Subject: Weeding robot for two-row vegetable beds

Hello,

Our growers' cooperative can no longer find people for hand weeding. We want a self-driving, battery-electric robot that straddles a bed, follows the two crop rows and hoes within the rows and on the ground either side of them. We would place about 30 a year with our members. Every farm has an RTK correction signal.

Our wheel tracks run from 1,200 to 1,800 mm between centres, in steps of 100. One person with hand tools must be able to change from one to another. Rows are 450 to 600 mm apart. Plants up to 350 mm tall, measured from the wheel tracks, must pass underneath untouched.

In our heaviest soil, a tool beside the row is pulled with 800 N and one in the row with 300 N. The robot should carry 60 kg of tools, work at 4 km/h on 5% slopes and run four hours on a charge, heavy soil included. A buried stone must not bend anything costly. With the tools raised we need 200 mm of air under them on level ground. On the headland the robot must move straight sideways to the next bed.

It travels on our trailers, so at its narrowest it may be 1,650 mm wide, 2,400 mm long and 750 kg. It lives in dust, mud and rain: IP54 for the electrical boxes. Our own mechanics will service it, so keep every voltage below 60 V. From full speed it must stop within 1 m when somebody steps in front of it or presses a stop.

Members can pay about 60,000 euros each. How and where you make it is up to you.

Regards,
Machinery purchasing

---

**What the soil asks of the wheels**

1. *Loads.* Two tools beside the rows and four within them pull 2 x 800 + 4 x 300 = 2,800 N. I reckon with 645 kg, or 6,300 N, which is 1,575 N a wheel. Rolling takes a tenth of the weight, 630 N, and a 5% slope 315 N. The total is 3,745 N.

2. *All four wheels drive.* The push is 0.6 of the weight. With two driven wheels it would be 1.2 of the weight on them, which no soil gives.

**One machine for seven tracks**

3. *Swing arms, not telescopes.* Telescopic cross tubes that meet in the middle at 1,200 mm would have only 450 - 300 = 150 mm left inside the frame at 1,800, and they would fill the space for electrics and lift. So each wheel hangs on an arm, 700 mm from pivot to steering axis. It swings asin(300/700) = 25.4 degrees, and the wheelbase shrinks from 1,530 to 1,395 mm. A 500 mm arm would need 37 degrees and lose 200 mm.

4. *Set by hand.* Four more motors would serve a job done a few times a season, so price decides against them. The wheel, turned across, rolls the arm out. An 8 mm plunger drops into one of seven holes, and an M12 bolt clamps the arm. Side slip at 0.8 grip is 1,260 N. At the bolt that makes 1,260 x 700 / 215 = 4.1 kN; 50 kN of preload at 0.15 friction holds 7.5 kN. If rough ground puts all the weight on two diagonal wheels, it is 8.2 kN, and the plunger takes the last 0.7 at 14 MPa.

5. *Arm section.* The ground is 993 mm below the arm, so side slip twists it with 1,250 N m. A 60 x 80 x 5 box in S355 sees 1,250,000 / (2 x 55 x 75 x 5) = 30 MPa of shear in its plain length. The loom's two holes have welded collars.

**Steering over the tyre's centre**

6. *Range and torque.* Sideways travel needs 90 degrees; I give 100 each way. Turning a standing 140 mm tyre takes about 0.8 x 1,575 N x 0.05 m = 63 N m. A 600 W servo, 40:1 gearbox and 50/22 gear pair give 1.91 x 40 x 50/22 x 0.9 = 156 N m.

7. *One crossed-roller ring.* The drive's peak of 400 N m puts 1,380 N on the ground, 0.775 m below the ring: 1,070 N m. Two plain bearings 150 mm apart would each carry 7 kN and add height. The 22 mm ring takes moment, thrust and side force together, so none of the wheel's loads but the steering torque reaches the reducer.

8. *Slip ring on the axis.* A lead straight through would be twisted up to 100 degrees each way on every headland.

**Driving a wheel beside the crop**

9. *Motor above the tyre.* Each wheel needs 3,745 / 4 x 0.29 = 272 N m. A 1.5 kW servo, 80:1 right-angle gearbox and 17/13 chain give 3.18 x 80 x 17/13 x 0.9 = 299 N m, at up to 4.7 km/h. The motor ends 393 mm from the gearbox output. At hub height that length would lie beside the tyre, among mud and plants, so it lies lengthwise 40 mm or more above the tyre, and a chain goes down the outer side. At peak the chain pulls 400 / 0.0432 = 9.3 kN; duplex 10B-2 breaks at 44.5 kN.

10. *Two-sided fork.* The outer bearing locates the axle, so the outer plate takes all side force. It is S355 with a 5 mm front rim and a rib at its knee; the inner plate is S235. With the inner plate removed, the wheel comes off inward, and the chain stays on.

**Tools that yield to a stone**

11. *Lift.* Tools work 590 mm below the middle of the carriage. Its four blocks, 150 mm apart on two size 20 rails, carry 2,800 x 590 / 150 / 2 = 5.5 kN each, plus 0.7 kN of direct pull. A 3 kN self-locking actuator has 300 mm of stroke; 60 kg weighs 0.6 kN.

12. *Trip bolts.* Each tool hangs on a pivot bolt with a shear bolt above. An M5 of class 8.8 shears in two planes at about 18.8 kN; 50 mm above the pivot, with the sweep 440 mm below, it lets go at 2.1 kN. A knife's M4, 30 mm above, lets go at 820 N.

13. *In-row knives.* Two 90 mm knives close on each row and swing 75 degrees away from a plant. At 300 N on the blade's middle each needs 13.5 N m; its gearmotor is rated at 14 and peaks at 35.

14. *Row spacing.* Every tool clamp slides along a 1,050 mm toolbar and is tightened from above.

**Power, navigation and stopping**

15. *48 V for all drives.* Two 80 Ah packs, one in each side box, slide out on runners for a change in the field. A chopper turns braking energy into heat once the bus reaches 59 V.

16. *Finding the way.* Two RTK antennas 796 mm apart give heading at standstill. A camera ahead of the tools finds the plants.

17. *Stopping.* The scanner, either stop button or the radio brakes the drives at once. After 0.8 s the contactors open and the spring brakes close.

18. *Leads to the arms.* The inlet in each arm moves 33 mm as the arm swings, so the leads lie in a slack S between the pivot plates, with bends of about 43 mm for the 14 mm lead.

**Making thirty a year**

- Frame, arms, forks: sawn sections and laser-cut, folded plate, welded in jigs. Casting patterns would not pay at 30 machines, and the price rules them out.
- Accuracy comes after welding: pivot holes are reamed in line, rail seats milled in one set-up, and ring seats milled square to the joint that carries the head.
- Covers, deck and side boxes: mainly 2 mm aluminium, a third of steel's weight. The console's face and lid are steel, which holds the magnetic antennas. All sheet edges are deburred before coating, as square ones would cut hands.
- Spindles, hubs, axles, gears: turned from C45 or 42CrMo4.
- Sweeps and knives: 450 HB wear plate with ground edges.
- Bought: servos, gearboxes, slewing rings, chains, wheels, linear guides, actuator, packs, electronics but for the IO board.

**Putting it together, and taking it apart**

1. Weld and coat the frame; fit mast, rails, actuator, toolbar and tools.
2. Pin each arm, slide its steering head with leg onto two dowels a side, shim and bolt it. Lower the steering gearmotor in from above.
3. Fit deck, side boxes and console; lay the looms with their slack.
4. Fit lids, antenna spine and antennas, and the steering hoods last.

In service, four screws free the nose cover and uncover the brake release for towing.

**Check against the brief**

- Tracks 1,200 to 1,800 in 100s, by hand: met.
- Rows 450 to 600: met; at 600 the outermost clamps end 506 mm from the middle of a bar that reaches 525.
- Following the rows by itself: sensors and computer fitted; the software must still be written and tested.
- Plants 350 mm: met; the mast, the lowest fixed part over the bed, ends 430 mm above the wheel tracks, and the lowered knives' fins 360. Plants broader than the 155 mm between a row's knives get touched: how broad are yours, so that longer knives can be set wider apart? A 150 mm raised bed leaves only 280 mm above the bed.
- Hoeing within and beside the rows: partly missed. The strip between the rows, up to 600 - 2 x 110 = 380 mm beyond the knives' reach, needs a further tool of that width on the centre stalk, with a shear bolt and a stalk strong enough to outlast it. If this seventh tool takes 800 N, which must be measured, the total is 4,545 N, so the wheels must be geared 12% lower, by 90:1 gearboxes, which leaves 4.2 km/h before wheel slip. At the 1,800 track, up to about 380 mm between sweep and tyre also stays unhoed on each side; do you need more sweeps there?
- Draft, slope and 4 km/h: met by the motors with six tools (4,120 N against 3,745), but missed by the knives where plants stand closer than 0.46 m. With seven, 4,120 x 90 / 80 = 4,635 N against 4,545 spares only 2%, and 5% of wheel slip takes it below 4 km/h; draft and slip must be measured, and stronger wheel motors and drives fitted if that is too little. Grip on loose soil is to be tested, with seven at 0.72 of the weight; if it falls short, ballast (105 kg at most) or bigger tyres must help.
- 60 kg of tools: met.
- Four hours: missed, most of all in heavy soil. 3,430 N x 1.11 m/s = 3.8 kW, and 8.2 kWh (160 Ah at 51.2 V) would last 2.2 h without losses; I expect 1.6 h, then a change of packs. The seventh tool makes that 1.3 h. Four hours would take 25 kWh, or seven packs, and 645 + 5 x 31 = 800 kg; may packs be changed instead? Shallow hoeing should reach about 4 h with six tools and 3.5 h with seven, to be tested.
- Stones: shear bolts fitted; to be tested. A stone at a knife's tip can put 820 x 0.09 = 74 N m on a gearmotor that peaks at 35, so each needs a slip clutch.
- 200 mm under raised tools: met, 270, or 240 with the sweeps set deepest.
- Sideways travel: met at every track; with the arms fully out, the wheels turn the shorter way, 65 degrees.
- Trailer: met, 1,476 wide and 2,110 long. Mass about 645 kg, to be weighed; that is 85 over my own 560 kg budget.
- IP54: to be tested.
- Below 60 V: met in normal running, with 58 V while charging; the peak in hard braking, with the chopper set at 59, is to be tested.
- Stop within 1 m: about 0.5 m expected in the working direction, to be tested. Should the quick stop fail, it rolls 1.5 x 0.8 = 1.2 m before the brakes close, so it needs a faster backup. Missed for people in the way when it drives sideways or console first: the one scanner doesn't look there, so somebody must press a stop. Three more scanners must watch the console end and both sides, on a larger safety relay; it is still to be worked out where they see past the legs at every track, and how their leads reach the console.
- Price: not costed; it must be added up from quotes. Hand-set track, untooled processes and bought drives serve it.

Weak spots, still open:

- The arm's hole edges may see about 300 x (56 x 76 x 4) / (55 x 75 x 5) = 248 MPa under a 1,380 N side force, against a 355 MPa yield. On two diagonal wheels, 0.8 x 3,150 = 2,520 N would make it 453, so the holes need stronger collars, and their welds a fatigue sum. A 4 mm wall might see 300, and a break would drop a corner, so the wall is 5 mm (a thicker one leaves no room for the 48 mm pivot boss), and the drives' limit holds the peak at 400 N m in any gearing.
- Opening and closing the knives takes 0.42 s, plus run-up and the time spent open, so at best plants closer than 0.46 m mean going slower than 4 km/h. How close are yours, so that faster gearmotors of the same torque can be chosen?
- The wheel sprocket has 0.05 mm of play on its hexagon; its wear is to be tested.
- Front and rear fork rims meet with a 0.2 mm gap, to be welded shut.

The model that follows doesn't yet have the three further scanners and their relay, the seventh tool and its gearing, the arms' stronger collars, the knives' clutches, the backup braking, or faster knife gearmotors. The scanners, the seventh tool and its gearing, the arms' collars, the knives' clutches, the backup braking, the software and the price hold up its release.

design.py (build123d, millimetres) builds the pieces and their assembly, and ends with product, the parts list, where each made piece names the folder of its shop programs. Its other words: bodies: what moves as one, the first standing still; joins: how the copies of a body hold; joints: a tree, each at 0 in the pose drawn; stops: copies that meet at the end of a range; couples: gears, screws, belts and cables; rolls: how it runs on the floor; cables: drawn only; order: each copy with the way it comes from, and how far; show: about six seconds of the product at work; along: threaded on before the wire is fixed; digs: goes into the ground; yearly: how many are made in a year; spec: the ratings, loads, sizes and flows of such a product; drives: what moves each axis; tools: tool points with their payload. Part 1 of 6:

FILE: design.py
"""A high-clearance weeding robot on four swing arms, with four steered and driven wheels.

The console end is called the front (-y); at work the robot drives console last, toward +y.
A corner's pieces are drawn about its steering axis: x outward, y toward its nose, z from the ground.
"""
import math
from functools import cache

from build123d import *


# ---- Axes
TRACK, WIDE_TRACK, WHEELBASE = 1200, 1800, 1530
AXLE_Z = 290
ARM_REACH = 700  # pivot to steering axis
PIVOT_Y = WHEELBASE / 2 - ARM_REACH
TRACK_STEP = 100  # each arm is pinned at one of seven tracks
ARM_ANGLES = [math.degrees(math.asin((track - TRACK) / 2 / ARM_REACH)) for track in range(TRACK, WIDE_TRACK + 1, TRACK_STEP)]
ARM_SWING = ARM_ANGLES[-1]
STEER_RANGE = 100
LIFT_STROKE, KNIFE_SWING = 300, 75  # drawn at mid stroke, on a raised bed; lowered, the tools go 30 into level ground

# ---- Stock and holes
SKIN, SEAM_GAP = 2, 0.2  # covers and boxes; the gap of a corner weld
LIP, LIP_SCREW = 28, 16  # a folded lip, and its screws from the outer face
CLEAR = {3: 3.4, 4: 4.5, 5: 5.5, 6: 6.6, 8: 9, 10: 11, 12: 13.5}
RIVET_NUT = (7, 10, 2, 17)  # M5, closed end: body, head, its height with the seal under it, length
GASKET, GASKET_AT, GASKET_GAP = (6, 3), 21.5, RIVET_NUT[2]  # foam tape inside the screws, squeezed by a third, down to the rivet nuts' heads
ACCESS = {8: 15, 10: 25}  # holes in a tube's underside, for a screw's head or a nut and its socket
LEAD_IN = 0.5  # chamfer of a bore
SHIM = 3  # console and deck stand this far off the welded frame, on shims
GLAND_D, GLAND_HOLE, GLAND_BORE, GLAND_H = 40, 40.5, 32, 38  # M40 x 1.5 cable glands
ELBOW_R, ELBOW_NECK, ELBOW_DIP = 31, 12, 20  # the console's side glands turn back along the rails, and down
PAIR = 7.5  # two thick leads lie this far to each side of a gland's axis
SEALS = {  # the holes in a gland's seal: diameter, across, up
    **dict.fromkeys(("Cable gland", "Elbow gland"), [(10, -PAIR, 0), (10, PAIR, 0), (5, 0, 10)]),
    "Arm gland": [(12, -PAIR, 0), (14, PAIR, 0)], "Power gland": [(14, -PAIR, 0), (14, PAIR, 0)],
    "Control gland": [(6, x, y) for x in (-9, 0, 9) for y in (-4.5, 4.5)],
    "Tool gland": [(8, -4.5, 4), (8, 4.5, 4), (8, 0, -5)],
    "Antenna gland": [(5, -4, 4), (5, 4, 4), (3, -4, -4), (3, 4, -4), (6, 0, 11), (5, -11, -2), (5, 11, -2)]}

# ---- Frame
RAIL_X, RAIL_W, RAIL_T, RAIL_Z, RAIL_Y = 450, 55, 5, (935, 1045), (-710, 830)
RAIL_MID = sum(RAIL_Z) / 2
SPARE_HOLES = [(y, s * 35) for y in (455, 510) for s in (-1, 1)]  # in the rails' webs, for an implement's brackets
BEAM, KNEE, KNEE_Y = (80, 60, 5), (120, 35), 27  # cross beams: along y, height, wall; the knees that hold the rails upright
FRONT_BEAM, MID_BEAM = (-406, 1013), (108, 970)  # y, z
LOOM_Y, LOOM_HOLE = (-285, -75), 40  # the front and the rear arm's loom pass the rail, a slack loop's length ahead of where they enter their arms
LOOP_X, LOOP_BULGE = -90, (5, 50)  # each loop is a level S between the pivot plates: its middle from the arm's axis
PLATE_T, LOWER_PLATE_Z = 10, RAIL_Z[0] + RAIL_T
UPPER_PLATE_Z = RAIL_Z[1] - PLATE_T
UPPER_PLATE = [(RAIL_X + RAIL_W, 282), (552, 222), (605, 184), (644, 135)]  # half outline
LOWER_PLATE, PLATE_WINDOW, PLATE_WINDOW_AT = [(RAIL_X + 15, 295), (520, 330), (652, 330)], (80, 76), (-25, 200)  # under the arms
SPACER = (60, 40, 3)
SPINE, SPINE_Z, SPINE_KNEE_Y, SPINE_DROP = (40, 40, 3), 1132, 560, 10  # section, axis, crank, its angle
SPINE_FEET_Y = (FRONT_BEAM[0], RAIL_Y[1] - 28)
SPINE_FOOT, SPINE_SCREW_X = (100, 50, 5), 37
GNSS_Y, GNSS_TURN, GNSS_POST, GNSS_SOCKET = (SPINE_FEET_Y[0], 390), (45, -45), (22, 76), (-36, 0, -8)
GNSS_THREAD = (15.875, 25.4 / 11, 20)  # 5/8-11 UNC survey mount: diameter, pitch, length

# ---- Swing arms
ARM = (60, 80, 5)
ARM_TAIL, ARM_LOOM_Y = 32, (-300, -630)
LOOM_COLLARS, LOOM_COLLAR_L = {"Top collar": 48, "Side collar": 56}, 12  # tubes, welded flush into the loom's holes, keep the arm stiff in torsion
PIN_D, BUSH_D, BUSH_L, BUSH_FLANGE, BUSH_FLANGE_D = 25, 32, 25, 2.2, 42
BOSS_D, BOSS_BEVEL = 48, 2.5  # the bevel opens a groove through the arm's wall; its weld is dressed flush, outside the bush's flange
ARM_HOLES = [d + 0.3 for d in (BOSS_D, *LOOM_COLLARS.values())]
ARM_Z = UPPER_PLATE_Z - BUSH_FLANGE - ARM[1] / 2  # the wheel's load holds the arm up against the upper plate, with 0.6 of play below
PIN_HEAD, PIN_FLATS, PIN_THREAD, PIN_PITCH = (38, 15), 32, 20, 1
PIVOT_NUT = (PIN_THREAD, 32, 9)  # KMK 4
CLAMP_AT, CLAMP_LUG, CLAMP_SLOT = (-65, 205 - ARM_REACH), (60, 75, 15), 15  # track clamp, open to a socket from above
T_NUT = (22, 14, 8)  # DIN 508 M12: base, tongue, height of each
POST_W, POST_T, POST_BEND, POST_Y, POST_Z = 110, 5, 7.5, (-210, -158), (835, 1075)
POST_BOLTS = [(-176, 885), (-176, 1037)]
POST_PINS, POST_PIN, HEAD_PLAY = [(-185, 915), (-185, 1007)], (10, 16), 0.5  # the head slides onto these dowels, which set it plumb
HEAD_W, HEAD_SHIM, WELD_NUT = POST_W + 2 * HEAD_PLAY, (13, 35), (19, 10)  # between the cheeks; rings that fill the play; DIN 929 M12: across flats, height
INDEX_AT, INDEX_HOLE = (-72, 238 - ARM_REACH), 8.1  # a plunger in the clamp's lug drops into the lower plate, and so fixes the arm's angle
INDEX_THREAD, INDEX_PIN, INDEX_STROKE = (16, 1.5), (8, 8), 9  # diameter, pitch; diameter, depth in the plate
GUSSET, GUSSET_X, RIB, RIB_Z, GUSSET_T = (115, 105), 17.5, (22, 75), (-12, 22), 5

# ---- Steering heads
FLANGE_D, FLANGE_Z, SKIRT_D, SKIRT_TOP = 240, (770, 804), 222, 782
RING, RING_SHOULDERS = (80, 165, 22), (114, 134)  # crossed-roller ring RU124X: bore, outside, width; its abutments
RING_Z, RING_SPLIT, RING_CIRCLES, RING_SCREWS, RING_SINK = 764, 124, (97, 148), 10, 5.4
RING_TOP = RING_Z + RING[2]
STOP_R, STOP_ANGLE, PLUG_ANGLE = 105, STEER_RANGE + 11, 12  # the stops save the lead if the drive overruns; the plugs close two fixture holes
STOP_LUG = (8, 24, 31)
MODULE, GEAR_TEETH, PINION_TEETH, BACKLASH = 2, 50, 22, 0.15
GEAR_Z, GEAR_W, GEAR_BORE, GEAR_HUB, GEAR_KEY = 806, 25, 55, (76, 16), (16, 10, 36)
PINION_Y, PINION_BORE, PINION_HUB = -MODULE * (GEAR_TEETH + PINION_TEETH) / 2, 22, (38, 13)
SPINDLE_BORE, SPINDLE_PILOT, SPINDLE_NUT = 32, 60, (50, 70, 11)  # KMK 10: thread, outside, height
SLIP_RING, SLIP_PILOT, SLIP_ROTOR_D, SLIP_DOG = (50, 75), 44, 24, (6, 5)  # on the steering axis; the dog's slot in the spindle
SLIP_SCREWS = [(-33, 0), (33, 0)]
MOTOR_PLATE_Z, MOTOR_PLATE_Y = 846, (-135, 30)
STEER_PILOT, STEER_SHAFT_L, DRIVE_PILOT, REDUCER_CIRCLE = 80, 48, 60, 100  # the two reducers
CHEEK_T = 6
CHEEK = [(30, FLANGE_Z[1]), (-98, FLANGE_Z[1]), (-98, 816), (-135, 835), (-198, 860), (-198, 1070), (-125, 1070), (30, 860)]
CHEEK_WINDOW = [(-25, 880), (-135, 880), (-135, 1025)]
SHACKLE_AT, SHACKLE_HOLE = (-128, 1040), 13  # with the hoods off, a lifting frame takes the robot by a 1 t shackle in each head's cheek
PILLAR, PILLAR_Y, PILLAR_L = 12, -149, 116
HOOD_W, HOOD_NOSE_W, HOOD_Y, HOOD_Z = 180, 112, (68, 40, -126, -213), (1040, 1148)
GUARD_T = 4
HOOD_FOOT, HOOD_FOOT_END = (11, 6), -60  # a horseshoe on the flange holds the hood's hem
HOOD_HEM = [(-72, FLANGE_Z[1] + 1), (-80, 815), (-113, 815), (-167, 882), (HOOD_Y[3], 882)]

# ---- Legs
CROWN_Z, CROWN_W = 740, 223
CROWN_TOP = CROWN_Z + PLATE_T
CROWN_SCREWS = [(sx * 102, sy * 90) for sx in (-1, 1) for sy in (-1, 1)]
WEB_X, WEB_T, CRANK, CRANK_Z = 92, 5, 27, (414, 359)  # outer face of a fork's web
RIM_T, RIM_W, CASE_X = 4, 20, 133
FRONT_RIM_T, KNEE_RIB, KNEE_RIB_Z = 5, (105, 39, 6), 583  # the outer fork takes the side force; the rib at its knee: length, end heights
FORK = [(125, CROWN_Z), (125, 588), (58, 470), (58, 252), (38, 232)]  # front edge, downward
TAIL = [(-41, 232), (-288, 583), (-288, 807), (-126, 807)]  # rear edge of the chain case, upward
FORK_BAR, POCKET_Z = (20, 12), 345
TIE_BAR_D, TIE_BAR_AT = 20, (98, 600)
FORK_SLOT, FORK_SLOT_AT = (36, 7), (82, 688)
COVER_X, COVER_PLAY = (112, 138), 0.8  # a washer fills the play under each screw
COVER_SCREW_X, COVER_TOP = (sum(COVER_X) - SKIN) / 2, 746
NOSE_W, NOSE_Y, NOSE_Z, NOSE_SCREWS = 156, (168, 198), (591, 709), [(sx * 102, z) for sx in (-1, 1) for z in (616, 720)]
TAIL_SCREWS = [(102, 612), (102, 780), (-92, CROWN_Z + PLATE_T / 2)]
DRIVE_AT, DRIVE_SLOT = (-205, 675), (-2, 10)  # reducer output, and its travel to tension the chain
DRIVE_D, DRIVE_FLANGE, DRIVE_CIRCLE = 110, 92, 110  # the reducer's body, square flange and screws
JACK_LUG, JACK_AT, JACK_L = (24, *FORK_BAR), 68, 45  # the tensioning screw's lug, its distance from the output, the screw's length
CHAIN_PITCH, ROLLER_D, CHAIN_ROWS, CHAIN_X, CHAIN_TEETH = 15.875, 10.16, 16.59, 114, (13, 17)  # ISO 606 10B-2
SHAFT_D, AXLE_D, AXLE_KEY, KEY_DEPTH = 30, 35, (10, 8), 5
SPROCKET_L, SPROCKET_HUBS, AXLE_HEX, SPLINE = 33, (47, 60), 25.4, (6, 26, 32, 6)  # a 1-inch hexagon; ISO 14: splines, root, tip, width
HUB_D, HUB_X, HUB_PILOT = 180, (-38, -4, 6, 12), 65  # measured inward: the wheel comes off over the inner bearing, away from the chain
HUB_WINDOW, HUB_PRESS = (40, 112), 0.06  # four lightening holes and their circle; the interference on the axle
STUD_CIRCLE, WHEEL_SEAT, WHEEL_PITCH = 156, (22, 8), 1.5  # 4 x 156, so that a socket passes the fork; the 60-degree seat's mouth and height
AXLE_NUT = (AXLE_D, 52, 9)  # KMK 7
BEARING, BEARING_LIP, SPACER_RING = (SHAFT_D, 62, 25), 55, (SHAFT_D + 0.1, 38, 4)  # BS2-2206: bore, outside, width
HOUSING, HOUSING_BOLTS, HOUSING_FOOT, HOUSING_BOSS = (95, 27), 70, 12, 76  # square, height
HOUSING_X = WEB_X - CRANK
FLOAT_X = HOUSING_X - 1  # the outer bearing locates the axle; the inner one floats, and stays on it when its fork is drawn off
RIM_SEAT_R, TREAD_PITCHES, DISC_T = 152.5, 16, 4  # 12-inch rim
LONG_LUG = [(-12, 30), (-4, 36), (10, 33), (26, 13), (76, -13), (76, -39), (18, -9), (4, 5), (-10, 9)]  # across, along
SHORT_LUG = [(23, -7), (33, 5), (48, 4), (76, -15), (76, -39), (42, -21)]
LEG_DRIVER_AT, LEG_LOOM_AT, LEG_LOOM_SLOT, CROWN_WINDOW = (20, -206), (-72, -166), (64, 32), (76, 116)

# ---- Console
CONSOLE_X = RAIL_X - SHIM
CONSOLE_Y, CONSOLE_Z, CONSOLE_LEAN = (-911, -522), (838, 935, 1139), 20  # floor, crease, lid
HUMP_W, HUMP_Y, HUMP_Z = 414, -713, 1220
FACE = Plane((0, CONSOLE_Y[0], CONSOLE_Z[1]), (1, 0, 0), Vector(0, -1, 0).rotate(Axis.X, -CONSOLE_LEAN))
SCREEN, SCREEN_S, SCREEN_GLASS, SCREEN_CUT = (312, 245, 6), 149, (248, 185), (280, 213)  # 12.1 inch
SCREEN_SCREWS = [(sx * 148, SCREEN_S + sy * 85) for sx in (-1, 1) for sy in (-1, 1)]
CONTROLS = {  # thread, places on the face
    "Charge socket": (22, [(-385, 183)]), "Push button": (19, [(-320, 183), (-260, 183), (234, 134)]),
    "Isolator knob": (22, [(234, 183)]), "Stop button": (22, [(294, 183)]),
    "Key switch": (19, [(294, 134)]), "Data socket": (19, [(234, 84), (294, 84)])}
PANEL_HOLE = {12: 12.3, 19: 19.2, 22: 22.3}  # 22.3: IEC 60947-5-1
TOWER_AT, TOWER_D, TOWER_TIER, TOWER_BASE = (-318, -775), 50, 45, 163
WHIPS_AT, AERIAL_AT = [(-391, -805), (-430, -750)], (335, -775)
CONSOLE_BOLTS_Y, CONSOLE_GLAND, LOOM_X, LOOM_Z = (-680, -565), (-555, 1090), 60, 900
LID_SCREW_Y, BAND_SCREW_Z, FACE_SCREW_S, DRIP = -550, 856, 26, 20
COVER_SEAT = SKIN + GASKET_GAP  # from a cover's outside to the lip under it
CONSOLE_BACK_Y = CONSOLE_Y[1] - COVER_SEAT
HUMP_GLAND = (120, 1178)  # the antenna leads enter the hump's back

# ---- Deck and side boxes
DECK_W, DECK_Y, DECK_Z = 850, (FRONT_BEAM[0] + BEAM[0] / 2 + SHIM, MID_BEAM[0] - BEAM[0] / 2 - SHIM), 682
DECK_TOP = RAIL_Z[1] - COVER_SEAT - SKIN
DECK_SCREWS_X, APRON_SCREW_X, TOOL_LOOM_X = (-360, -120, 120, 360), 390, 130
TONGUE_W, TONGUE_Y, TONGUE_DROP = 480, 270, 30
TRAY_T, DECK_TRAY, CONSOLE_TRAY = 6, (760, 340), (760, 240)
DECK_TRAY_AT, CONSOLE_TRAY_AT = (0, -150, DECK_Z + SKIN), (0, -690, CONSOLE_Z[0] + SKIN)
UNITS = {  # length, width, height
    "Servo drive": (130, 90, 38), "Lift drive": (90, 60, 30), "Contactor": (56, 50, 70), "Fuse": (70, 30, 30),
    "Bus bar": (300, 30, 26), "Pack junction": (150, 30, 26), "Converter 24 V": (120, 80, 40), "Converter 12 V": (80, 60, 30),
    "Precharge unit": (60, 40, 36), "Brake chopper": (60, 40, 30), "Charge relay": (60, 40, 50),
    "Computer": (200, 130, 60), "RTK receiver": (110, 80, 40), "Radio": (80, 56, 28), "Safety relay": (100, 45, 90)}
DECK_UNITS = {  # places on the tray
    "Servo drive": [(-290, -80), (290, -80), (-290, 70), (290, 70)], "Lift drive": [(130, 122)], "Contactor": [(-58, -100), (58, -100)],
    "Fuse": [(-150, -140), (150, -140)], "Bus bar": [(0, 5)], "Converter 24 V": [(-125, 122)], "Converter 12 V": [(10, 122)],
    "Precharge unit": [(176, -36)], "Brake chopper": [(-176, -36)]}
CONSOLE_UNITS = {"Computer": [(-60, 10)], "RTK receiver": [(-280, 50)], "Radio": [(-280, -60)], "Safety relay": [(290, -70)],
                 "Pack junction": [(130, -98)], "Charge relay": [(320, 40)]}
EAR, EAR_T = 7, 3  # a unit's screws stand this far from its ends
BOARD, BOARD_AT, BOARD_HOLES, STANDOFF_H = (130, 90, 1.6), (190, 40), (120, 70), 10
BOARD_PLUG_Y, BOARD_PLUGS = 32, {"supply": -44, "CAN": -26, "inputs": (-9, 2, 13, 24), "tower": 43}
BOX_X, BOX_W, BOX_Z, BOX_Y = 452, 200, (554, 673, 925), (217, 367)
HANGER_X, HANGER_Y, HANGER_BAR = (525, 626), 140, (185, 50, 8)  # two bars under the box's top carry it from back to door
BOX_HANGERS = [(x, sy * HANGER_Y) for x in HANGER_X for sy in (-1, 1)]
BOX_GLAND, BOX_END_SCREW = (575, 890), (492, 686)  # the screw in each end holds a tie for the pack's leads
DOOR_T = 4  # stiff enough to squeeze its gasket between the screws
BOX_LIP_X = BOX_W - DOOR_T - GASKET_GAP
BATTERY, PAD_T, STRAP_W, STRAP_SCREW_Y = (160, 540, 215), 3, 40, 286
RUNNER, RUNNER_Y = (30, 80, 2), 190  # the pack slides out on these, over the door's sill
BATTERY_Z, POLE_Y, PACK_PLUG_Y = BOX_Z[0] + SKIN + RUNNER[1], -190, -240
STRAP_Z = (BATTERY_Z - SKIN + STRAP_W / 2, BATTERY_Z + BATTERY[2] + SKIN - STRAP_W / 2)

# ---- Lift and tools
GUIDE, GUIDE_X, GUIDE_Y, GUIDE_Z = (50, 50, 5), 270, 273, (440, 1058)
GUIDE_PLATE_T = 8
GUIDE_PLATE = [(88, 920), (88, 940), (148, 940), (148, 1000), (225, 1000), (225, 1078), (322, 1078), (322, 1010), (298, 960), (298, 860), (248, 860)]
LIFT_BAR, LIFT_BAR_Y, LIFT_BAR_SCREW_X = (20, 50), 266, 62  # between the guide posts; it takes the actuator's thrust
TOOLBAR, TOOLBAR_L, TOOLBAR_Y, TOOLBAR_Z = (40, 60, 5), 1050, 409, 710  # it passes between the side boxes and the rear legs
RAIL20, RAIL20_SCREWS = (20, 17.5, 540), range(-240, 241, 60)  # size 20 profile rail
BLOCK, BLOCK_SCREWS, BLOCK_TAP, BLOCK_Z = (44, 30, 77), (32, 36), 6, (TOOLBAR_Z - 75, TOOLBAR_Z + 75)
RAIL_PAD, PAD_SEAT = (30, 10), 8  # flat bar on each post, milled to this height after welding, with a shoulder for the rail
GUIDE_FACE = GUIDE_Y + GUIDE[1] / 2 + PAD_SEAT
CARRIAGE, CARRIAGE_Y, FACING = (60, 11, 220), GUIDE_FACE + BLOCK[1], 1  # faced after welding
CARRIAGE_WEB = (10, 150, 90)  # stands the toolbar off, so that the tools' clamps slide past: thickness, height at plate and bar
TOOLBAR_UNDER = TOOLBAR_Z - TOOLBAR[1] / 2
MAST_W, MAST_D, MAST_T, MAST_Z = 150, 100, 2, 430
MAST_Y, MAST_TOP = MID_BEAM[0] + BEAM[0] / 2, MID_BEAM[1] + BEAM[1] / 2
CAP_T, CAP_BOLT_X, RESISTOR_SCREWS = 8, 45, [(sx * 50, z) for sx in (-1, 1) for z in (455, 545)]
CAMERA, CAMERA_TILT, CAMERA_SCREWS = (128, 60, 80), 10, [(sx * 50, sz * 25) for sx in (-1, 1) for sz in (-1, 1)]  # on the end channel
SCANNER, SCANNER_X, SCANNER_TILT = (104, 110, 100), -190, 7  # on the end channel; its plane dips to 600 above the ground, 3 m ahead
STOP_BOX, STOP_BOX_X = (72, 56, 72), 250  # a second stop button faces the way that the robot goes
BRACKET_W, BRACKET_T, BRACKET_Y, BRACKET_TOP = 100, 4, (272, 350), 1112
BRACKET_R, BRACKET_HOLE_Y = 15, 335
RAM_Y, RAM_EYES_Z, RAM_HOLE, RAM_EYE_W, RAM_SPACER = 305, (450, 1088), 12.3, 30, (25, 6)
STALK, STALK_Z, STALK_HOLES = (40, 30, 3), 275, range(310, 411, 25)
STALK_Y, LUG_T = TOOLBAR_Y, 6
# Each tool hangs under the toolbar in a clamp that slides along it, for rows 430 to 640 apart. At all of these, on the narrowest track and at any
# lift, tools and clamps stay 10 or more outside the circle that a rear leg sweeps. The clamp's screws are reached from above
TOOL_CLAMP, CLAMP_SCREWS = (42, 66, 15), (22, 49)  # the plate under the bar and the strap over it; its four screws, across and along
CLAMP_CHEEK_T, CLAMP_CHEEK_W, CLAMP_CHEEK_Z = 8, 40, (545, 643, TOOLBAR_UNDER - 6)  # foot, neck, top
TOOL_CLAMP_W = TOOL_CLAMP[0] + 2 * CLAMP_CHEEK_T
# A tool swings back about its trip bolt when the shear bolt above it lets go: at 2.1 kN on a sweep and 820 N on a knife, 2.7 times their working
# loads, which take half the bolts' yield. The shear bolts are class 8.8, with plain shank in both planes
TRIP_Y, TRIP_Z, TRIP_HOLE, TRIP_BOLT_L = TOOLBAR_Y + (CLAMP_CHEEK_W - TOOL_CLAMP[1]) / 2, 560, 8.2, 70
TINE_SHEAR_Z, TINE_SHEAR_HOLE, KNIFE_SHEAR_Z, KNIFE_SHEAR_HOLE = TRIP_Z + 50, 5.2, TRIP_Z + 30, 4.2
SHEAR_BOLTS, SHEAR_BOLT_L = {"Tine shear bolt": (5, 0.8, 22), "Knife shear bolt": (4, 0.7, 20)}, 75  # diameter, pitch, length of thread
TINE_STALK, TINE_STALK_Y, TINE_STALK_TOP, DEPTH_STEP = (40, 40, 4), TRIP_Y + 6, 652, 15  # its rows of holes set the sweep one or two steps deeper
TINE_X, TINE_OFFSET, TINE = 424, 20, (30, 15)  # its stalk stands this far outboard
TINE_FOOT_Z, TINE_FOOT_T, TINE_STRAP = 455, 15, (66, 57, 10)  # a strap clamps the tine under the foot, so that it needs no hole there
TINE_BOLT_X, TINE_BOLTS_Y, TOE_HOLE = 21, (335, 368), 8.5
# An S tine: its coil lies ahead of the point, which so gives back and up, and its toe is level
TINE_START, TINE_PATH = 322, [(75, -155, 45), (270, 155, 60), (65, 0, 0)]  # straight, then bend and its radius
SWEEP, SWEEP_TIP, SWEEP_BOLTS, SWEEP_SINK = (140, 130, 6), 50, (20, 46), 17.92  # tip and bolts: from the toe's end; ISO 10642 M8
BLADE_T, BEVEL, LAND = 5, 25, 0.5
KNIFE_X, KNIFE_Y, KNIFE_Z = (-360, -175, 175, 360), 444, 120  # the tools work a bed that stands above the wheels' furrows
KNIFE, KNIFE_SHAFT_D, KNIFE_FLAT, KNIFE_SHAFT_TOP = (90, 50), 14, 5, 580  # the knife lies in the soil
KNIFE_HUB, KNIFE_PIN = (24, 28), (5, 24)  # a socket welded on the blade, and its spring pin
SLEEVE, SLEEVE_Z, KNIFE_BUSH, COLLAR = (25, 5), (255, 555), (16, 17), (28, 12)
HOLDER, KNIFE_MOTOR_CIRCLE, FIN_T, FIN_Z = (68, 8), 56, 8, 510  # the motor's plate; two fins carry the sleeve
KNIFE_MOTOR, KNIFE_PLUG = (66, 85), (44, 60)  # a short gearmotor, under the toolbar; its plug's face and height
RAKE_D, RAKE_Z, RAKE, RAKE_R, RAKE_THREAD = 6, 190, (15, 55, 55), 10, 32  # behind and ahead of the shaft, drop

UP, DOWN, OUT, IN, AHEAD, BACK = (0, 0, 1), (0, 0, -1), (1, 0, 0), (-1, 0, 0), (0, 1, 0), (0, -1, 0)
SIDES = (-1, 1)
ON_BASE = (Align.CENTER, Align.CENTER, Align.MIN)


# ---------------------------------------------------------------- Features
def spot(x, y, z, way=UP, x_way=None):
    """A place whose z axis points along way."""
    return Plane((x, y, z), x_way or (OUT if abs(way[0]) < 0.5 else AHEAD), way).location


def circle_of(d, count, start=0):
    return [(d / 2 * math.cos(a), d / 2 * math.sin(a)) for a in (math.radians(start + 360 * k / count) for k in range(count))]


def corners_of(w, h):
    return [(sx * w / 2, sy * h / 2) for sx in SIDES for sy in SIDES]


def mirrored(half):
    """An outline from its half, mirrored in the first coordinate."""
    return half + [(-a, b) for a, b in reversed(half)]


def outline(points, plane=Plane.XY, radius=0):
    with BuildSketch(plane) as sketch:
        with BuildLine():
            Polyline(*points, close=True)
        make_face()
        if radius:
            fillet(sketch.vertices(), radius)
    return sketch.sketch


def holes(d, points, way=UP, length=40):
    """Holes along way, each centred on its point."""
    with Locations(*[spot(*(*p, 0)[:3], way) for p in points]):
        Cylinder(d / 2, length, mode=Mode.SUBTRACT)


def rod(d, start, end, at=(0, 0), mode=Mode.ADD):
    with Locations((*at, min(start, end))):
        Cylinder(d / 2, abs(end - start), align=ON_BASE, mode=mode)


def block(x, y, z, mode=Mode.ADD):
    """A box between the limits given for x, y and z."""
    with Locations((sum(x) / 2, sum(y) / 2, sum(z) / 2)):
        Box(abs(x[1] - x[0]), abs(y[1] - y[0]), abs(z[1] - z[0]), mode=mode)


def hexagon(across, start, end, mode=Mode.ADD):
    with BuildSketch(Plane.XY.offset(start)) as sketch:
        RegularPolygon(across / 2, 6, major_radius=False)
    extrude(sketch.sketch, end - start, mode=mode)


def turned(profile):
    """Revolves (radius, z) points about Z."""
    revolve(outline(profile, Plane.XZ), Axis.Z)


def box_section(size, plane=Plane.XY):
    """Cold-formed hollow section, with corners of twice the wall."""
    w, h, wall = size
    with BuildSketch(plane) as sketch:
        RectangleRounded(w, h, 2 * wall)
        RectangleRounded(w - 2 * wall, h - 2 * wall, wall, mode=Mode.SUBTRACT)
    return sketch.sketch


def keyseat(width, length, floor, z):
    """A round-ended seat in the +x side of a shaft along Z."""
    with BuildSketch(Plane.YZ.offset(floor)) as sketch:
        with Locations((0, z)):
            SlotOverall(length, width, rotation=90)
    extrude(sketch.sketch, 10, mode=Mode.SUBTRACT)


def shifted(points, by):
    """A counter-clockwise outline with each edge moved inward by its own distance."""
    points, out = [Vector(*p) for p in points], []
    for k, p in enumerate(points):
        a, b = (p - points[k - 1]).normalized(), (points[(k + 1) % len(points)] - p).normalized()
        q = p + (b * by[k - 1] - a * by[k]) / a.cross(b).Z
        out.append((q.X, q.Y))
    return out


def inset(points, by):
    turn = sum(a[0] * b[1] - a[1] * b[0] for a, b in zip(points, points[1:] + points[:1]))
    return shifted(points, [math.copysign(1, turn) * by] * len(points))


def normal(facet):
    return sum((a.cross(b) for a, b in zip(facet, facet[1:] + facet[:1])), Vector()).normalized()


def shared_edge(one, other):
    """The numbers of the edges along which two facets meet, and whether these run the same way."""
    for i, (a, b) in enumerate(zip(one, one[1:] + one[:1])):
        way = (b - a).normalized()
        for j, (c, d) in enumerate(zip(other, other[1:] + other[:1])):
            s, t = (c - a).dot(way), (d - a).dot(way)
            if (c - a).cross(way).length + (d - a).cross(way).length < 0.01 and min(max(s, t), (b - a).length) - max(min(s, t), 0) > 1:
                return i, j, t > s


def folded(facets, t, outside, welded_to=(), radius=None):
    """Sheet of thickness t, folded with an inside radius of t unless one is given. facets: the flats of its outer face, drawn to sharp corners; the first
    looks toward outside, and each other is bent from the first one that it meets. Where they meet otherwise, they stop short for a corner weld."""
    count, radius, flats = len(facets), radius or t, [[Vector(*p) for p in facet] for facet in [*facets, *welded_to]]
    if normal(flats[0]).dot(Vector(outside)) < 0:
        flats[0].reverse()
    short, bends = [[0] * len(flat) for flat in flats], []
    for k, flat in enumerate(flats[1:], 1):
        met = [m for m in range(k) if shared_edge(flats[m], flat)]
        if shared_edge(flats[met[0]], flat)[2]:
            flat.reverse()
        for m in met:
            i, j, _ = shared_edge(flats[m], flat)
            way, n = (flats[m][(i + 1) % len(flats[m])] - flats[m][i]).normalized(), normal(flats[m])
            angle, convex = n.get_angle(normal(flat)), normal(flat).dot(way.cross(n)) > 0
            back = t * math.tan(math.radians(angle / 2))
            if m == met[0] and k < count:
                back *= (radius + t * convex) / t
                bends.append((m, i, k, j, way, n, angle, convex))
            else:
                back += SEAM_GAP / 2
            short[m][i], short[k][j] = max(short[m][i], back), max(short[k][j], back)
    with BuildPart() as part:
        for k in range(count):
            plane = Plane(flats[k][0], flats[k][1] - flats[k][0], normal(flats[k]))
            points = shifted([tuple(plane.to_local_coords(p))[:2] for p in flats[k]], short[k])
            flats[k] = [plane.from_local_coords(p) for p in points]
            extrude(outline(points, plane), t, dir=-plane.z_dir)
        for m, i, k, j, way, n, angle, convex in bends:
            a = flats[m][i]
            ends = [sorted((flat[e % len(flat)] - a).dot(way) for e in (first, first + 1)) for flat, first in ((flats[m], i), (flats[k], j))]
            start, end = max(ends[0][0], ends[1][0]), min(ends[0][1], ends[1][1])
            edge = outline([(start, 0), (end, 0), (end, t), (start, t)], Plane(a, way, -way.cross(n)))
            revolve(edge, Axis(a - n * (radius + t), way) if convex else Axis(a + n * radius, -way), angle)
    return part.part


def strip(path, x0, x1):
    """The facets of a strip that follows a path of (y, z) points, between two values of x."""
    return [[(x0, *a), (x1, *a), (x1, *b), (x0, *b)] for a, b in zip(path, path[1:])]


def trough(path, z0, z1):
    """The same for an upright strip along (x, y) points."""
    return [[(*a, z0), (*b, z0), (*b, z1), (*a, z1)] for a, b in zip(path, path[1:])]


def lip(a, b, way):
    return [a, b, tuple(Vector(b) + Vector(way) * LIP), tuple(Vector(a) + Vector(way) * LIP)]


def lips(points, x, edges):
    """Mitred lips, turned in from the edges named of a (y, z) outline at x."""
    inner = inset(points, LIP)
    return [[(x, *ring[e % len(points)]) for ring, e in ((points, k), (points, k + 1), (inner, k + 1), (inner, k))] for k in edges]


def handed(part, hand):
    return part if hand > 0 else mirror(part, Plane.YZ)


# ---------------------------------------------------------------- Frame
def channel(length):
    """Folded channel along Y about its middle height; the web's back is at x = 0."""
    h = (RAIL_Z[1] - RAIL_Z[0]) / 2
    path = [(RAIL_W, h), (0, h), (0, -h), (RAIL_W, -h)]
    flats = [[(a[0], length[0], a[1]), (a[0], length[1], a[1]), (b[0], length[1], b[1]), (b[0], length[0], b[1])] for a, b in zip(path, path[1:])]
    return folded([flats[1], flats[0], flats[2]], RAIL_T, IN)


def make_rail():
    with BuildPart() as part:
        add(channel(RAIL_Y))
        holes(LOOM_HOLE, [(0, y, 0) for y in LOOM_Y], OUT)
        holes(CLEAR[8], [(0, y, 0) for y in CONSOLE_BOLTS_Y], OUT)
        holes(CLEAR[10], [(0, y, z) for y, z in SPARE_HOLES], OUT)
    return part.part


def ears(size, x=0):
    """Along the end channel, the two screws of a unit that stands at x."""
    return [x + s * (size[0] / 2 + EAR) for s in SIDES]


END_SCREWS_X = ears(SCANNER, SCANNER_X) + ears(STOP_BOX, STOP_BOX_X)


def make_end_channel():
    with BuildPart() as part:
        add(channel((-RAIL_X, RAIL_X)))
        holes(5, [(RAIL_Y[1] - SPINE_FEET_Y[1], s * SPINE_SCREW_X, RAIL_Z[1] - RAIL_MID) for s in SIDES], length=20)
        holes(CLEAR[6], [(0, y, z) for y, z in CAMERA_SCREWS], OUT)
        holes(5, [(0, x, 0) for x in END_SCREWS_X], OUT)
    return part.part


def beam(deck_side):
    """A cross beam along X, tapped on one side for the deck."""
    with BuildPart() as part:
        extrude(box_section(BEAM, Plane.YZ), RAIL_X, both=True)
        holes(5, [(x, deck_side * BEAM[0] / 2, 0) for x in DECK_SCREWS_X], AHEAD, 20)
    return part.part


def make_front_beam():
    with BuildPart() as part:
        add(beam(1))
        holes(5, [(s * x, 0, BEAM[1] / 2) for s in SIDES for x in (SPINE_SCREW_X, APRON_SCREW_X)], length=20)
    return part.part


def make_mid_beam():
    with BuildPart() as part:
        add(beam(-1))
        for d, side in ((CLEAR[10], 1), (ACCESS[10], -1)):
            holes(d, [(s * CAP_BOLT_X, 0, side * BEAM[1] / 2) for s in SIDES], length=20)
    return part.part


def pivot_plate(half, radius):
    """A bracket plate about the midpoint of its two pivots."""
    with BuildPart() as part:
        with BuildSketch() as sketch:
            add(outline([(x - TRACK / 2, y) for y, x in mirrored([(y, x) for x, y in half])]))
            fillet(sketch.vertices().filter_by(lambda v: v.X > half[0][0] - TRACK / 2 + 1), radius)
        extrude(sketch.sketch, PLATE_T)
        holes(PIN_D, [(0, s * PIVOT_Y) for s in SIDES])
    return part.part


def make_upper_plate():
    return pivot_plate(UPPER_PLATE, 40)


def clamp_slot():
    """The arc, about the pivot, in which the track clamp's T-nut runs; its ends are the arm's stops."""
    r, start = math.hypot(CLAMP_AT[0], CLAMP_AT[1] + ARM_REACH), math.degrees(math.atan2(CLAMP_AT[1] + ARM_REACH, CLAMP_AT[0]))
    over = math.degrees(math.atan2(T_NUT[0] / 2 + 0.1, r - T_NUT[1] / 2))
    with BuildSketch() as sketch:
        Circle(r + CLAMP_SLOT / 2 + 0.5)
        Circle(r - CLAMP_SLOT / 2, mode=Mode.SUBTRACT)
        add(outline([(0, 0), circle_of(4 * r, 1, start + over)[0], circle_of(4 * r, 1, start - ARM_SWING - over)[0]]), mode=Mode.INTERSECT)
    return sketch.sketch


def make_lower_plate():
    slot = Pos(0, PIVOT_Y) * clamp_slot()
    with BuildPart() as part:
        add(pivot_plate(LOWER_PLATE, 15))
        for cut in (slot, Pos(0, 0, PLATE_T) * Rot(X=180) * slot):
            extrude(cut, PLATE_T, mode=Mode.SUBTRACT)
        with BuildSketch(), Locations(*[(PLATE_WINDOW_AT[0], s * PLATE_WINDOW_AT[1]) for s in SIDES]):
            RectangleRounded(*PLATE_WINDOW, 20)
        extrude(amount=PLATE_T, mode=Mode.SUBTRACT)
        holes(8, [(x - TRACK / 2, y) for x, y in BOX_HANGERS])
        index = [Vector(INDEX_AT[0], INDEX_AT[1] + ARM_REACH).rotate(Axis.Z, -angle) for angle in ARM_ANGLES]
        holes(INDEX_HOLE, [(at.X, s * (PIVOT_Y + at.Y)) for at in index for s in SIDES])
    return part.part


def upright_tube(size, length):
    with BuildPart() as part:
        extrude(box_section(size), length)
    return part.part


def make_plate_spacer():
    return upright_tube(SPACER, UPPER_PLATE_Z - LOWER_PLATE_Z - PLATE_T)


SPINE_START_Y = CONSOLE_Y[1] + 60
SPINE_TAIL_L = (RAIL_Y[1] - 4 - SPINE_KNEE_Y) / math.cos(math.radians(SPINE_DROP))
SPINE_POST_L = SPINE_Z - SPINE[1] / 2 - RAIL_Z[1] - SPINE_FOOT[2]
SPINE_LEG_L = (SPINE_Z - (SPINE_FEET_Y[1] - SPINE_KNEE_Y) * math.tan(math.radians(SPINE_DROP))
               - SPINE[1] / 2 / math.cos(math.radians(SPINE_DROP)) - RAIL_Z[1] - SPINE_FOOT[2])


def mitred_tube(length, start=0, end=0):
    """Spine tube along Z; a mitre lengthens its +y side."""
    with BuildPart() as part:
        extrude(box_section(SPINE, Plane.XY.offset(-20)), length + 40)
        split(bisect_by=Plane.XY.rotated((-start, 0, 0)), keep=Keep.TOP)
        split(bisect_by=Plane((0, 0, length), OUT, Vector(UP).rotate(Axis.X, end)), keep=Keep.BOTTOM)
    return part.part


def make_spine():
    with BuildPart() as part:
        add(mitred_tube(SPINE_KNEE_Y - SPINE_START_Y, end=SPINE_DROP / 2))
        for d, side in ((CLEAR[8], 1), (ACCESS[8], -1)):
            holes(d, [(0, side * SPINE[1] / 2, y - SPINE_START_Y) for y in GNSS_Y], AHEAD, 20)
    return part.part


def make_spine_tail():
    return mitred_tube(SPINE_TAIL_L, start=SPINE_DROP / 2)


def make_spine_post():
    return mitred_tube(SPINE_POST_L)


def make_spine_leg():
    return mitred_tube(SPINE_LEG_L, end=-SPINE_DROP)


def make_spine_foot():
    with BuildPart() as part:
        with BuildSketch():
            RectangleRounded(*SPINE_FOOT[:2], 5)
        extrude(amount=SPINE_FOOT[2])
        holes(CLEAR[5], [(s * SPINE_SCREW_X, 0) for s in SIDES])
        holes(20, [(0, 0)])  # vent, and the way to the antenna post's screw
    return part.part


def antenna_post_profile():
    r, top, (d, _, length) = GNSS_POST[0] / 2, GNSS_POST[1], GNSS_THREAD
    return [(r - 0.5, 0), (r, 0.5), (r, top - 0.5), (r - 0.5, top), (6.3, top), (6.3, top + 4), (d / 2, top + 4), (d / 2, top + length - 1.6),
            (d / 2 - 1.6, top + length)]


def make_antenna_post():
    with BuildPart() as part:
        turned([(0, 0), *antenna_post_profile(), (0, GNSS_POST[1] + GNSS_THREAD[2])])
        rod(8, 0, 20, mode=Mode.SUBTRACT)
    return part.part

# ---------------------------------------------------------------- Swing arm
def make_arm(hand):
    """About its pivot. The loom enters by the inner side and leaves by the top; it does not pierce the other two walls."""
    with BuildPart() as part:
        extrude(box_section(ARM, Plane((0, -ARM_TAIL, 0), IN, AHEAD)), ARM_TAIL + ARM_REACH + POST_Y[0])
        holes(ARM_HOLES[0], [(0, 0)], length=100)
        holes(ARM_HOLES[1], [(0, ARM_REACH + ARM_LOOM_Y[0], ARM[1] / 2)], length=20)
        holes(ARM_HOLES[2], [(-hand * ARM[0] / 2, ARM_REACH + ARM_LOOM_Y[1], 0)], OUT, 20)
    return part.part


def make_loom_collar(name):
    """The arm's face is z = 0."""
    with BuildPart() as part:
        rod(LOOM_COLLARS[name], -LOOM_COLLAR_L, 0)
        rod(LOOM_HOLE, -LOOM_COLLAR_L, 0, mode=Mode.SUBTRACT)
    return part.part


def make_pivot_boss():
    r, bore, h, bevel = BOSS_D / 2, BUSH_D / 2, ARM[1], BOSS_BEVEL
    with BuildPart() as part:
        turned([(bore + 0.5, 0), (r - bevel, 0), (r, bevel), (r, h - bevel), (r - bevel, h), (bore + 0.5, h), (bore, h - 0.5), (bore, 0.5)])
    return part.part


BUSH_PRESS, BUSH_BORE, PIN_PLAY = 0.07, PIN_D + 0.06, 0.05  # the bore closes by 0.06 as the bush is pressed in


def make_pivot_bush():
    """The flange's seat is z = 0."""
    r, bore = (BUSH_D + BUSH_PRESS) / 2, BUSH_BORE / 2
    with BuildPart() as part:
        turned([(bore, -BUSH_FLANGE), (BUSH_FLANGE_D / 2, -BUSH_FLANGE), (BUSH_FLANGE_D / 2, 0), (r, 0), (r, BUSH_L - 1), (r - 0.5, BUSH_L),
                (bore + 0.5, BUSH_L), (bore, BUSH_L - 0.5)])
    return part.part


PIN_SHANK = RAIL_Z[1] - LOWER_PLATE_Z  # its shoulder takes the nut, so that the plates do not pinch the arm
PIN_L = PIN_SHANK + PIVOT_NUT[2] + 4.5


def pivot_pin_profile():
    """From the head's top to the tip; the head bears at z = 0."""
    r, thread, (head, high), shank = (PIN_D - PIN_PLAY) / 2, PIN_THREAD / 2, PIN_HEAD, PIN_SHANK
    return [(head / 2 - 2, -high), (head / 2, 2 - high), (head / 2, 0), (r, 0), (r, shank - 0.5), (r - 0.5, shank), (thread - 1, shank),
            (thread - 1, shank + 3), (thread, shank + 3), (thread, PIN_L - 1), (thread - 1, PIN_L)]


def make_pivot_pin():
    with BuildPart() as part:
        turned([(0, -PIN_HEAD[1]), *pivot_pin_profile(), (0, PIN_L)])
        for s in SIDES:  # spanner flats
            block((s * PIN_FLATS / 2, s * 25), (-25, 25), (-PIN_HEAD[1], -3), Mode.SUBTRACT)
    return part.part


def make_head_post():
    x = POST_W / 2
    flats = trough([(-x, POST_Y[1]), (-x, POST_Y[0]), (x, POST_Y[0]), (x, POST_Y[1])], *POST_Z)
    with BuildPart() as part:
        add(folded([flats[1], flats[0], flats[2]], POST_T, BACK, radius=POST_BEND))
        holes(CLEAR[12], [(0, y, z) for y, z in POST_BOLTS], OUT, 2 * POST_W)
        holes(POST_PIN[0], [(0, y, z) for y, z in POST_PINS], OUT, 2 * POST_W)
    return part.part


def gusset(a, b):
    """A triangle with its square corner at the origin, nipped for the weld behind it."""
    return outline([(6, 0), (a, 0), (a, 6), (6, b), (0, b), (0, 6)])


def make_arm_gusset():
    with BuildPart() as part:
        extrude(gusset(*GUSSET), GUSSET_T / 2, both=True)
        extrude(outline([(20, 20), (GUSSET[0] - 42, 20), (20, GUSSET[1] - 38)], radius=5), GUSSET_T, both=True, mode=Mode.SUBTRACT)
    return part.part


def make_arm_rib():
    with BuildPart() as part:
        extrude(gusset(*RIB), GUSSET_T / 2, both=True)
    return part.part


def make_beam_knee():
    with BuildPart() as part:
        extrude(gusset(*KNEE), GUSSET_T / 2, both=True)
    return part.part


def make_clamp_lug():
    """About its bolt and its middle plane; +x faces the arm. Turned over, it serves the other hand."""
    reach, index = -CLAMP_AT[0] - ARM[0] / 2, Vector(INDEX_AT) - Vector(CLAMP_AT)
    with BuildPart() as part:
        with BuildSketch() as sketch:
            with Locations((reach - CLAMP_LUG[0] / 2, index.Y / 2)):
                Rectangle(*CLAMP_LUG[:2])
            fillet(sketch.vertices().group_by(Axis.X)[0], 15)
        extrude(amount=CLAMP_LUG[2] / 2, both=True)
        holes(CLEAR[12], [(0, 0)])
        holes(INDEX_THREAD[0], [tuple(index)])
    return part.part


# ---------------------------------------------------------------- Steering head
FLANGE_BORE, FLANGE_RELIEF = 108, (RING_SHOULDERS[1], RING_TOP + 4)
RING_OUTER_SCREWS, RING_INNER_SCREWS = circle_of(RING_CIRCLES[1], RING_SCREWS), circle_of(RING_CIRCLES[0], RING_SCREWS)
STOP_SCREWS, PLUG_SCREWS = ([circle_of(2 * STOP_R, 1, 90 + s * angle)[0] for s in SIDES] for angle in (STOP_ANGLE, PLUG_ANGLE))
REDUCER_SCREWS = circle_of(REDUCER_CIRCLE, 4, 45)


def flange_recess():
    """From the skirt inward: the stop lug's track, the ring's seat, and relief over its inner race."""
    seat, (relief, relief_z) = RING[1] / 2 + 0.02, FLANGE_RELIEF
    return [(SKIRT_D / 2, FLANGE_Z[0]), (SKIRT_D / 2, SKIRT_TOP), (seat + 0.5, SKIRT_TOP), (seat, SKIRT_TOP + 0.5), (seat, RING_TOP),
            (relief / 2, RING_TOP),
            (relief / 2, relief_z), (FLANGE_BORE / 2, relief_z), (FLANGE_BORE / 2, FLANGE_Z[1])]


def make_steering_flange():
    r, (low, top) = FLANGE_D / 2, FLANGE_Z
    with BuildPart() as part:
        turned([*flange_recess(), (r - 1, top), (r, top - 1), (r, low + 1), (r - 1, low)])
        holes(5, [(x, y, RING_TOP) for x, y in RING_OUTER_SCREWS], length=22)
        for d, points in ((8, STOP_SCREWS), (6, PLUG_SCREWS)):
            holes(d, [(x, y, top) for x, y in points], length=50)
    return part.part


def make_head_cheek():
    """Two slots with flared mouths take the post's dowels: their ends are the head's datum, for machining too."""
    back, r = CHEEK[4][0], POST_PIN[0] / 2 + 0.1
    with BuildPart() as part:
        extrude(outline(CHEEK, Plane.YZ, 4), CHEEK_T / 2, both=True)
        extrude(outline(CHEEK_WINDOW, Plane.YZ, 12), CHEEK_T, both=True, mode=Mode.SUBTRACT)
        holes(CLEAR[12], [(0, y, z) for y, z in POST_BOLTS], OUT)
        holes(SHACKLE_HOLE, [(0, *SHACKLE_AT)], OUT)
        with BuildSketch(Plane.YZ):
            for y, z in POST_PINS:
                with Locations((y, z)):
                    Circle(r)
                add(outline([(a, z + b) for b, a in mirrored([(r, y), (r, back + 4), (r + 3, back - 1)])]))
        extrude(amount=CHEEK_T, both=True, mode=Mode.SUBTRACT)
    return part.part


def make_motor_plate():
    """Carries the steering reducer and, on the axis, the slip ring."""
    with BuildPart() as part:
        block((-HEAD_W / 2, HEAD_W / 2), MOTOR_PLATE_Y, (0, PLATE_T))
        holes(STEER_PILOT, [(0, PINION_Y)])
        holes(SLIP_PILOT, [(0, 0)])
        holes(4, SLIP_SCREWS)
        holes(6, [(x, y + PINION_Y) for x, y in REDUCER_SCREWS])
    return part.part


def make_hood_pillar():
    with BuildPart() as part:
        Box(PILLAR, PILLAR, PILLAR_L, align=ON_BASE)
        rod(5, PILLAR_L - 12, PILLAR_L, mode=Mode.SUBTRACT)
    return part.part


def make_gear_guard():
    """Keeps fingers and mud from the pinion, behind the cheeks' feet."""
    y, low = CHEEK[1]
    with BuildPart() as part:
        block((-HEAD_W / 2, HEAD_W / 2), (y - GUARD_T, y), (low, MOTOR_PLATE_Z - 1))
    return part.part


def make_hood_foot():
    x, (front, cheek, *_) = HOOD_W / 2, HOOD_Y
    hem = mirrored([(x, HOOD_FOOT_END - 30), (x, cheek), (HOOD_NOSE_W / 2, front)])
    with BuildPart() as part:
        extrude(outline(inset(hem, SKIN + COVER_PLAY), radius=3), HOOD_FOOT[1])
        extrude(outline(inset(hem, SKIN + COVER_PLAY + HOOD_FOOT[0]), radius=3), HOOD_FOOT[1], mode=Mode.SUBTRACT)
        split(bisect_by=Plane((0, HOOD_FOOT_END, 0), OUT, AHEAD))
    return part.part


SPINDLE_TOP, SEAT_PLAY = GEAR_Z + GEAR_W + SPINDLE_NUT[2] + 1, 0.03
GEAR_KEY_FLOOR, GEAR_KEY_Z = GEAR_BORE / 2 - 6, GEAR_Z + (GEAR_W - GEAR_HUB[1] - 1) / 2


def spindle_profile():
    """From the pilot in the crown up to the lock nut's thread."""
    pilot, foot, seat, gear, thread = (d / 2 for d in (SPINDLE_PILOT - 0.5, RING_SHOULDERS[0], RING[0] - SEAT_PLAY, GEAR_BORE - SEAT_PLAY, SPINDLE_NUT[0]))
    neck, low, gear_top = gear + 6, CROWN_TOP - 5, GEAR_Z + GEAR_W - 0.5
    return [(pilot - 1, low), (pilot, low + 1), (pilot, CROWN_TOP), (foot, CROWN_TOP), (foot, RING_Z), (seat, RING_Z), (seat, RING_Z + 11),
            (seat - 1, RING_Z + 12),
            (neck, RING_Z + 12), (neck, GEAR_Z - GEAR_HUB[1]), (gear, GEAR_Z - GEAR_HUB[1]), (gear, gear_top - 0.5), (gear - 0.5, gear_top),
            (thread - 1.2, gear_top), (thread - 1.2, gear_top + 3),
            (thread, gear_top + 3), (thread, SPINDLE_TOP - 1), (thread - 1, SPINDLE_TOP)]


def eased_bore(z, inward):
    """A mouth of the spindle's bore, broken for the cable."""
    return [(SPINDLE_BORE / 2 + 2, z), (SPINDLE_BORE / 2, z + 2 * inward)]


def make_spindle():
    with BuildPart() as part:
        turned([*eased_bore(CROWN_TOP - 5, 1)[::-1], *spindle_profile(), *eased_bore(SPINDLE_TOP, -1)])
        holes(CLEAR[5], [(x, y, CROWN_TOP) for x, y in RING_INNER_SCREWS])
        keyseat(GEAR_KEY[0], GEAR_KEY[2], GEAR_KEY_FLOOR, GEAR_KEY_Z)
        block((-SPINDLE_NUT[0], 0), (-SLIP_DOG[0] / 2, SLIP_DOG[0] / 2), (SPINDLE_TOP - SLIP_DOG[1], SPINDLE_TOP), Mode.SUBTRACT)
    return part.part


def involute(teeth):
    """A 20-degree spur wheel with a tooth on +x."""
    pitch = MODULE * teeth / 2
    base, root, tip = pitch * math.cos(math.radians(20)), pitch - 1.25 * MODULE, pitch + MODULE
    roll = lambda r: math.tan(math.acos(base / r)) - math.acos(base / r) if r > base else 0
    half = lambda r: (math.pi * MODULE / 2 - BACKLASH) / 2 / pitch + roll(pitch) - roll(r)
    radii = [max(base, root) + (tip - max(base, root)) * f for f in (0, 0.4, 1)]
    at = lambda r, side: circle_of(2 * r, 1, math.degrees(side * half(r)))[0]
    with BuildSketch() as tooth:
        with BuildLine():
            for side in SIDES:
                ThreePointArc(*[at(r, side) for r in radii])
            Line(at(tip, -1), at(tip, 1))
            Polyline(at(radii[0], -1), at(root - 1, -1), at(root - 1, 1), at(radii[0], 1))
        make_face()
    with BuildSketch() as sketch:
        Circle(root)
        with PolarLocations(0, teeth):
            add(tooth.sketch)
    return sketch.sketch


# Keyways to DIN 6885: width, reach
GEAR_KEYWAY, PINION_KEYWAY, AXLE_KEYWAY = (GEAR_KEY[0], GEAR_BORE / 2 + 4.3), (6, PINION_BORE / 2 + 2.8), (AXLE_KEY[0], AXLE_D / 2 + 3.3)


def keyed_bore(d, keyway, z):
    r, (low, top) = d / 2, z
    revolve(outline([(0, low), (r + LEAD_IN, low), (r, low + LEAD_IN), (r, top - LEAD_IN), (r + LEAD_IN, top), (0, top)], Plane.XZ), Axis.Z,
            mode=Mode.SUBTRACT)
    block((0, keyway[1]), (-keyway[0] / 2, keyway[0] / 2), z, Mode.SUBTRACT)


def make_steering_gear():
    with BuildPart() as part:
        extrude(involute(GEAR_TEETH), GEAR_W)
        rod(GEAR_HUB[0], -GEAR_HUB[1], 0)
        keyed_bore(GEAR_BORE, GEAR_KEYWAY, (-GEAR_HUB[1], GEAR_W))
    return part.part


PINION_SCREW_Z = GEAR_W + PINION_HUB[1] / 2


def make_steering_pinion():
    with BuildPart() as part:
        extrude(involute(PINION_TEETH), GEAR_W)
        rod(PINION_HUB[0], GEAR_W, GEAR_W + PINION_HUB[1])
        keyed_bore(PINION_BORE, PINION_KEYWAY, (0, GEAR_W + PINION_HUB[1]))
        holes(5, [(-PINION_HUB[0] / 2, 0, PINION_SCREW_Z)], OUT, 20)
    return part.part


def hood_facets():
    x, nose, (front, cheek, ridge, back), (eave, top), low = HOOD_W / 2, HOOD_NOSE_W / 2, HOOD_Y, HOOD_Z, HOOD_HEM[0][1]
    mid = eave + (top - eave) * (front - cheek) / (front - ridge)
    walls = [[(-nose, front, low), (nose, front, low), (nose, front, eave), (-nose, front, eave)]]
    for s in SIDES:
        walls.append([(s * nose, front, low), (s * x, cheek, low), (s * x, cheek, mid), (s * nose, front, eave)])
        walls.append([(s * x, y, z) for y, z in [(cheek, low), *HOOD_HEM, (back, top), (ridge, top), (cheek, mid)]])
    slope = [(nose, front, eave), (x, cheek, mid), (x, ridge, top)]
    return walls, [slope + [(-a, b, c) for a, b, c in reversed(slope)], [(x, ridge, top), (x, back, top), (-x, back, top), (-x, ridge, top)]]


PILLAR_X = (HEAD_W - PILLAR) / 2


def make_hood_wall():
    walls, roof = hood_facets()
    return folded(walls, SKIN, AHEAD, roof)


def make_hood_roof():
    walls, roof = hood_facets()
    with BuildPart() as part:
        add(folded(roof, SKIN, UP, walls))
        holes(CLEAR[5], [(s * PILLAR_X, PILLAR_Y, HOOD_Z[1]) for s in SIDES], length=8)
    return part.part
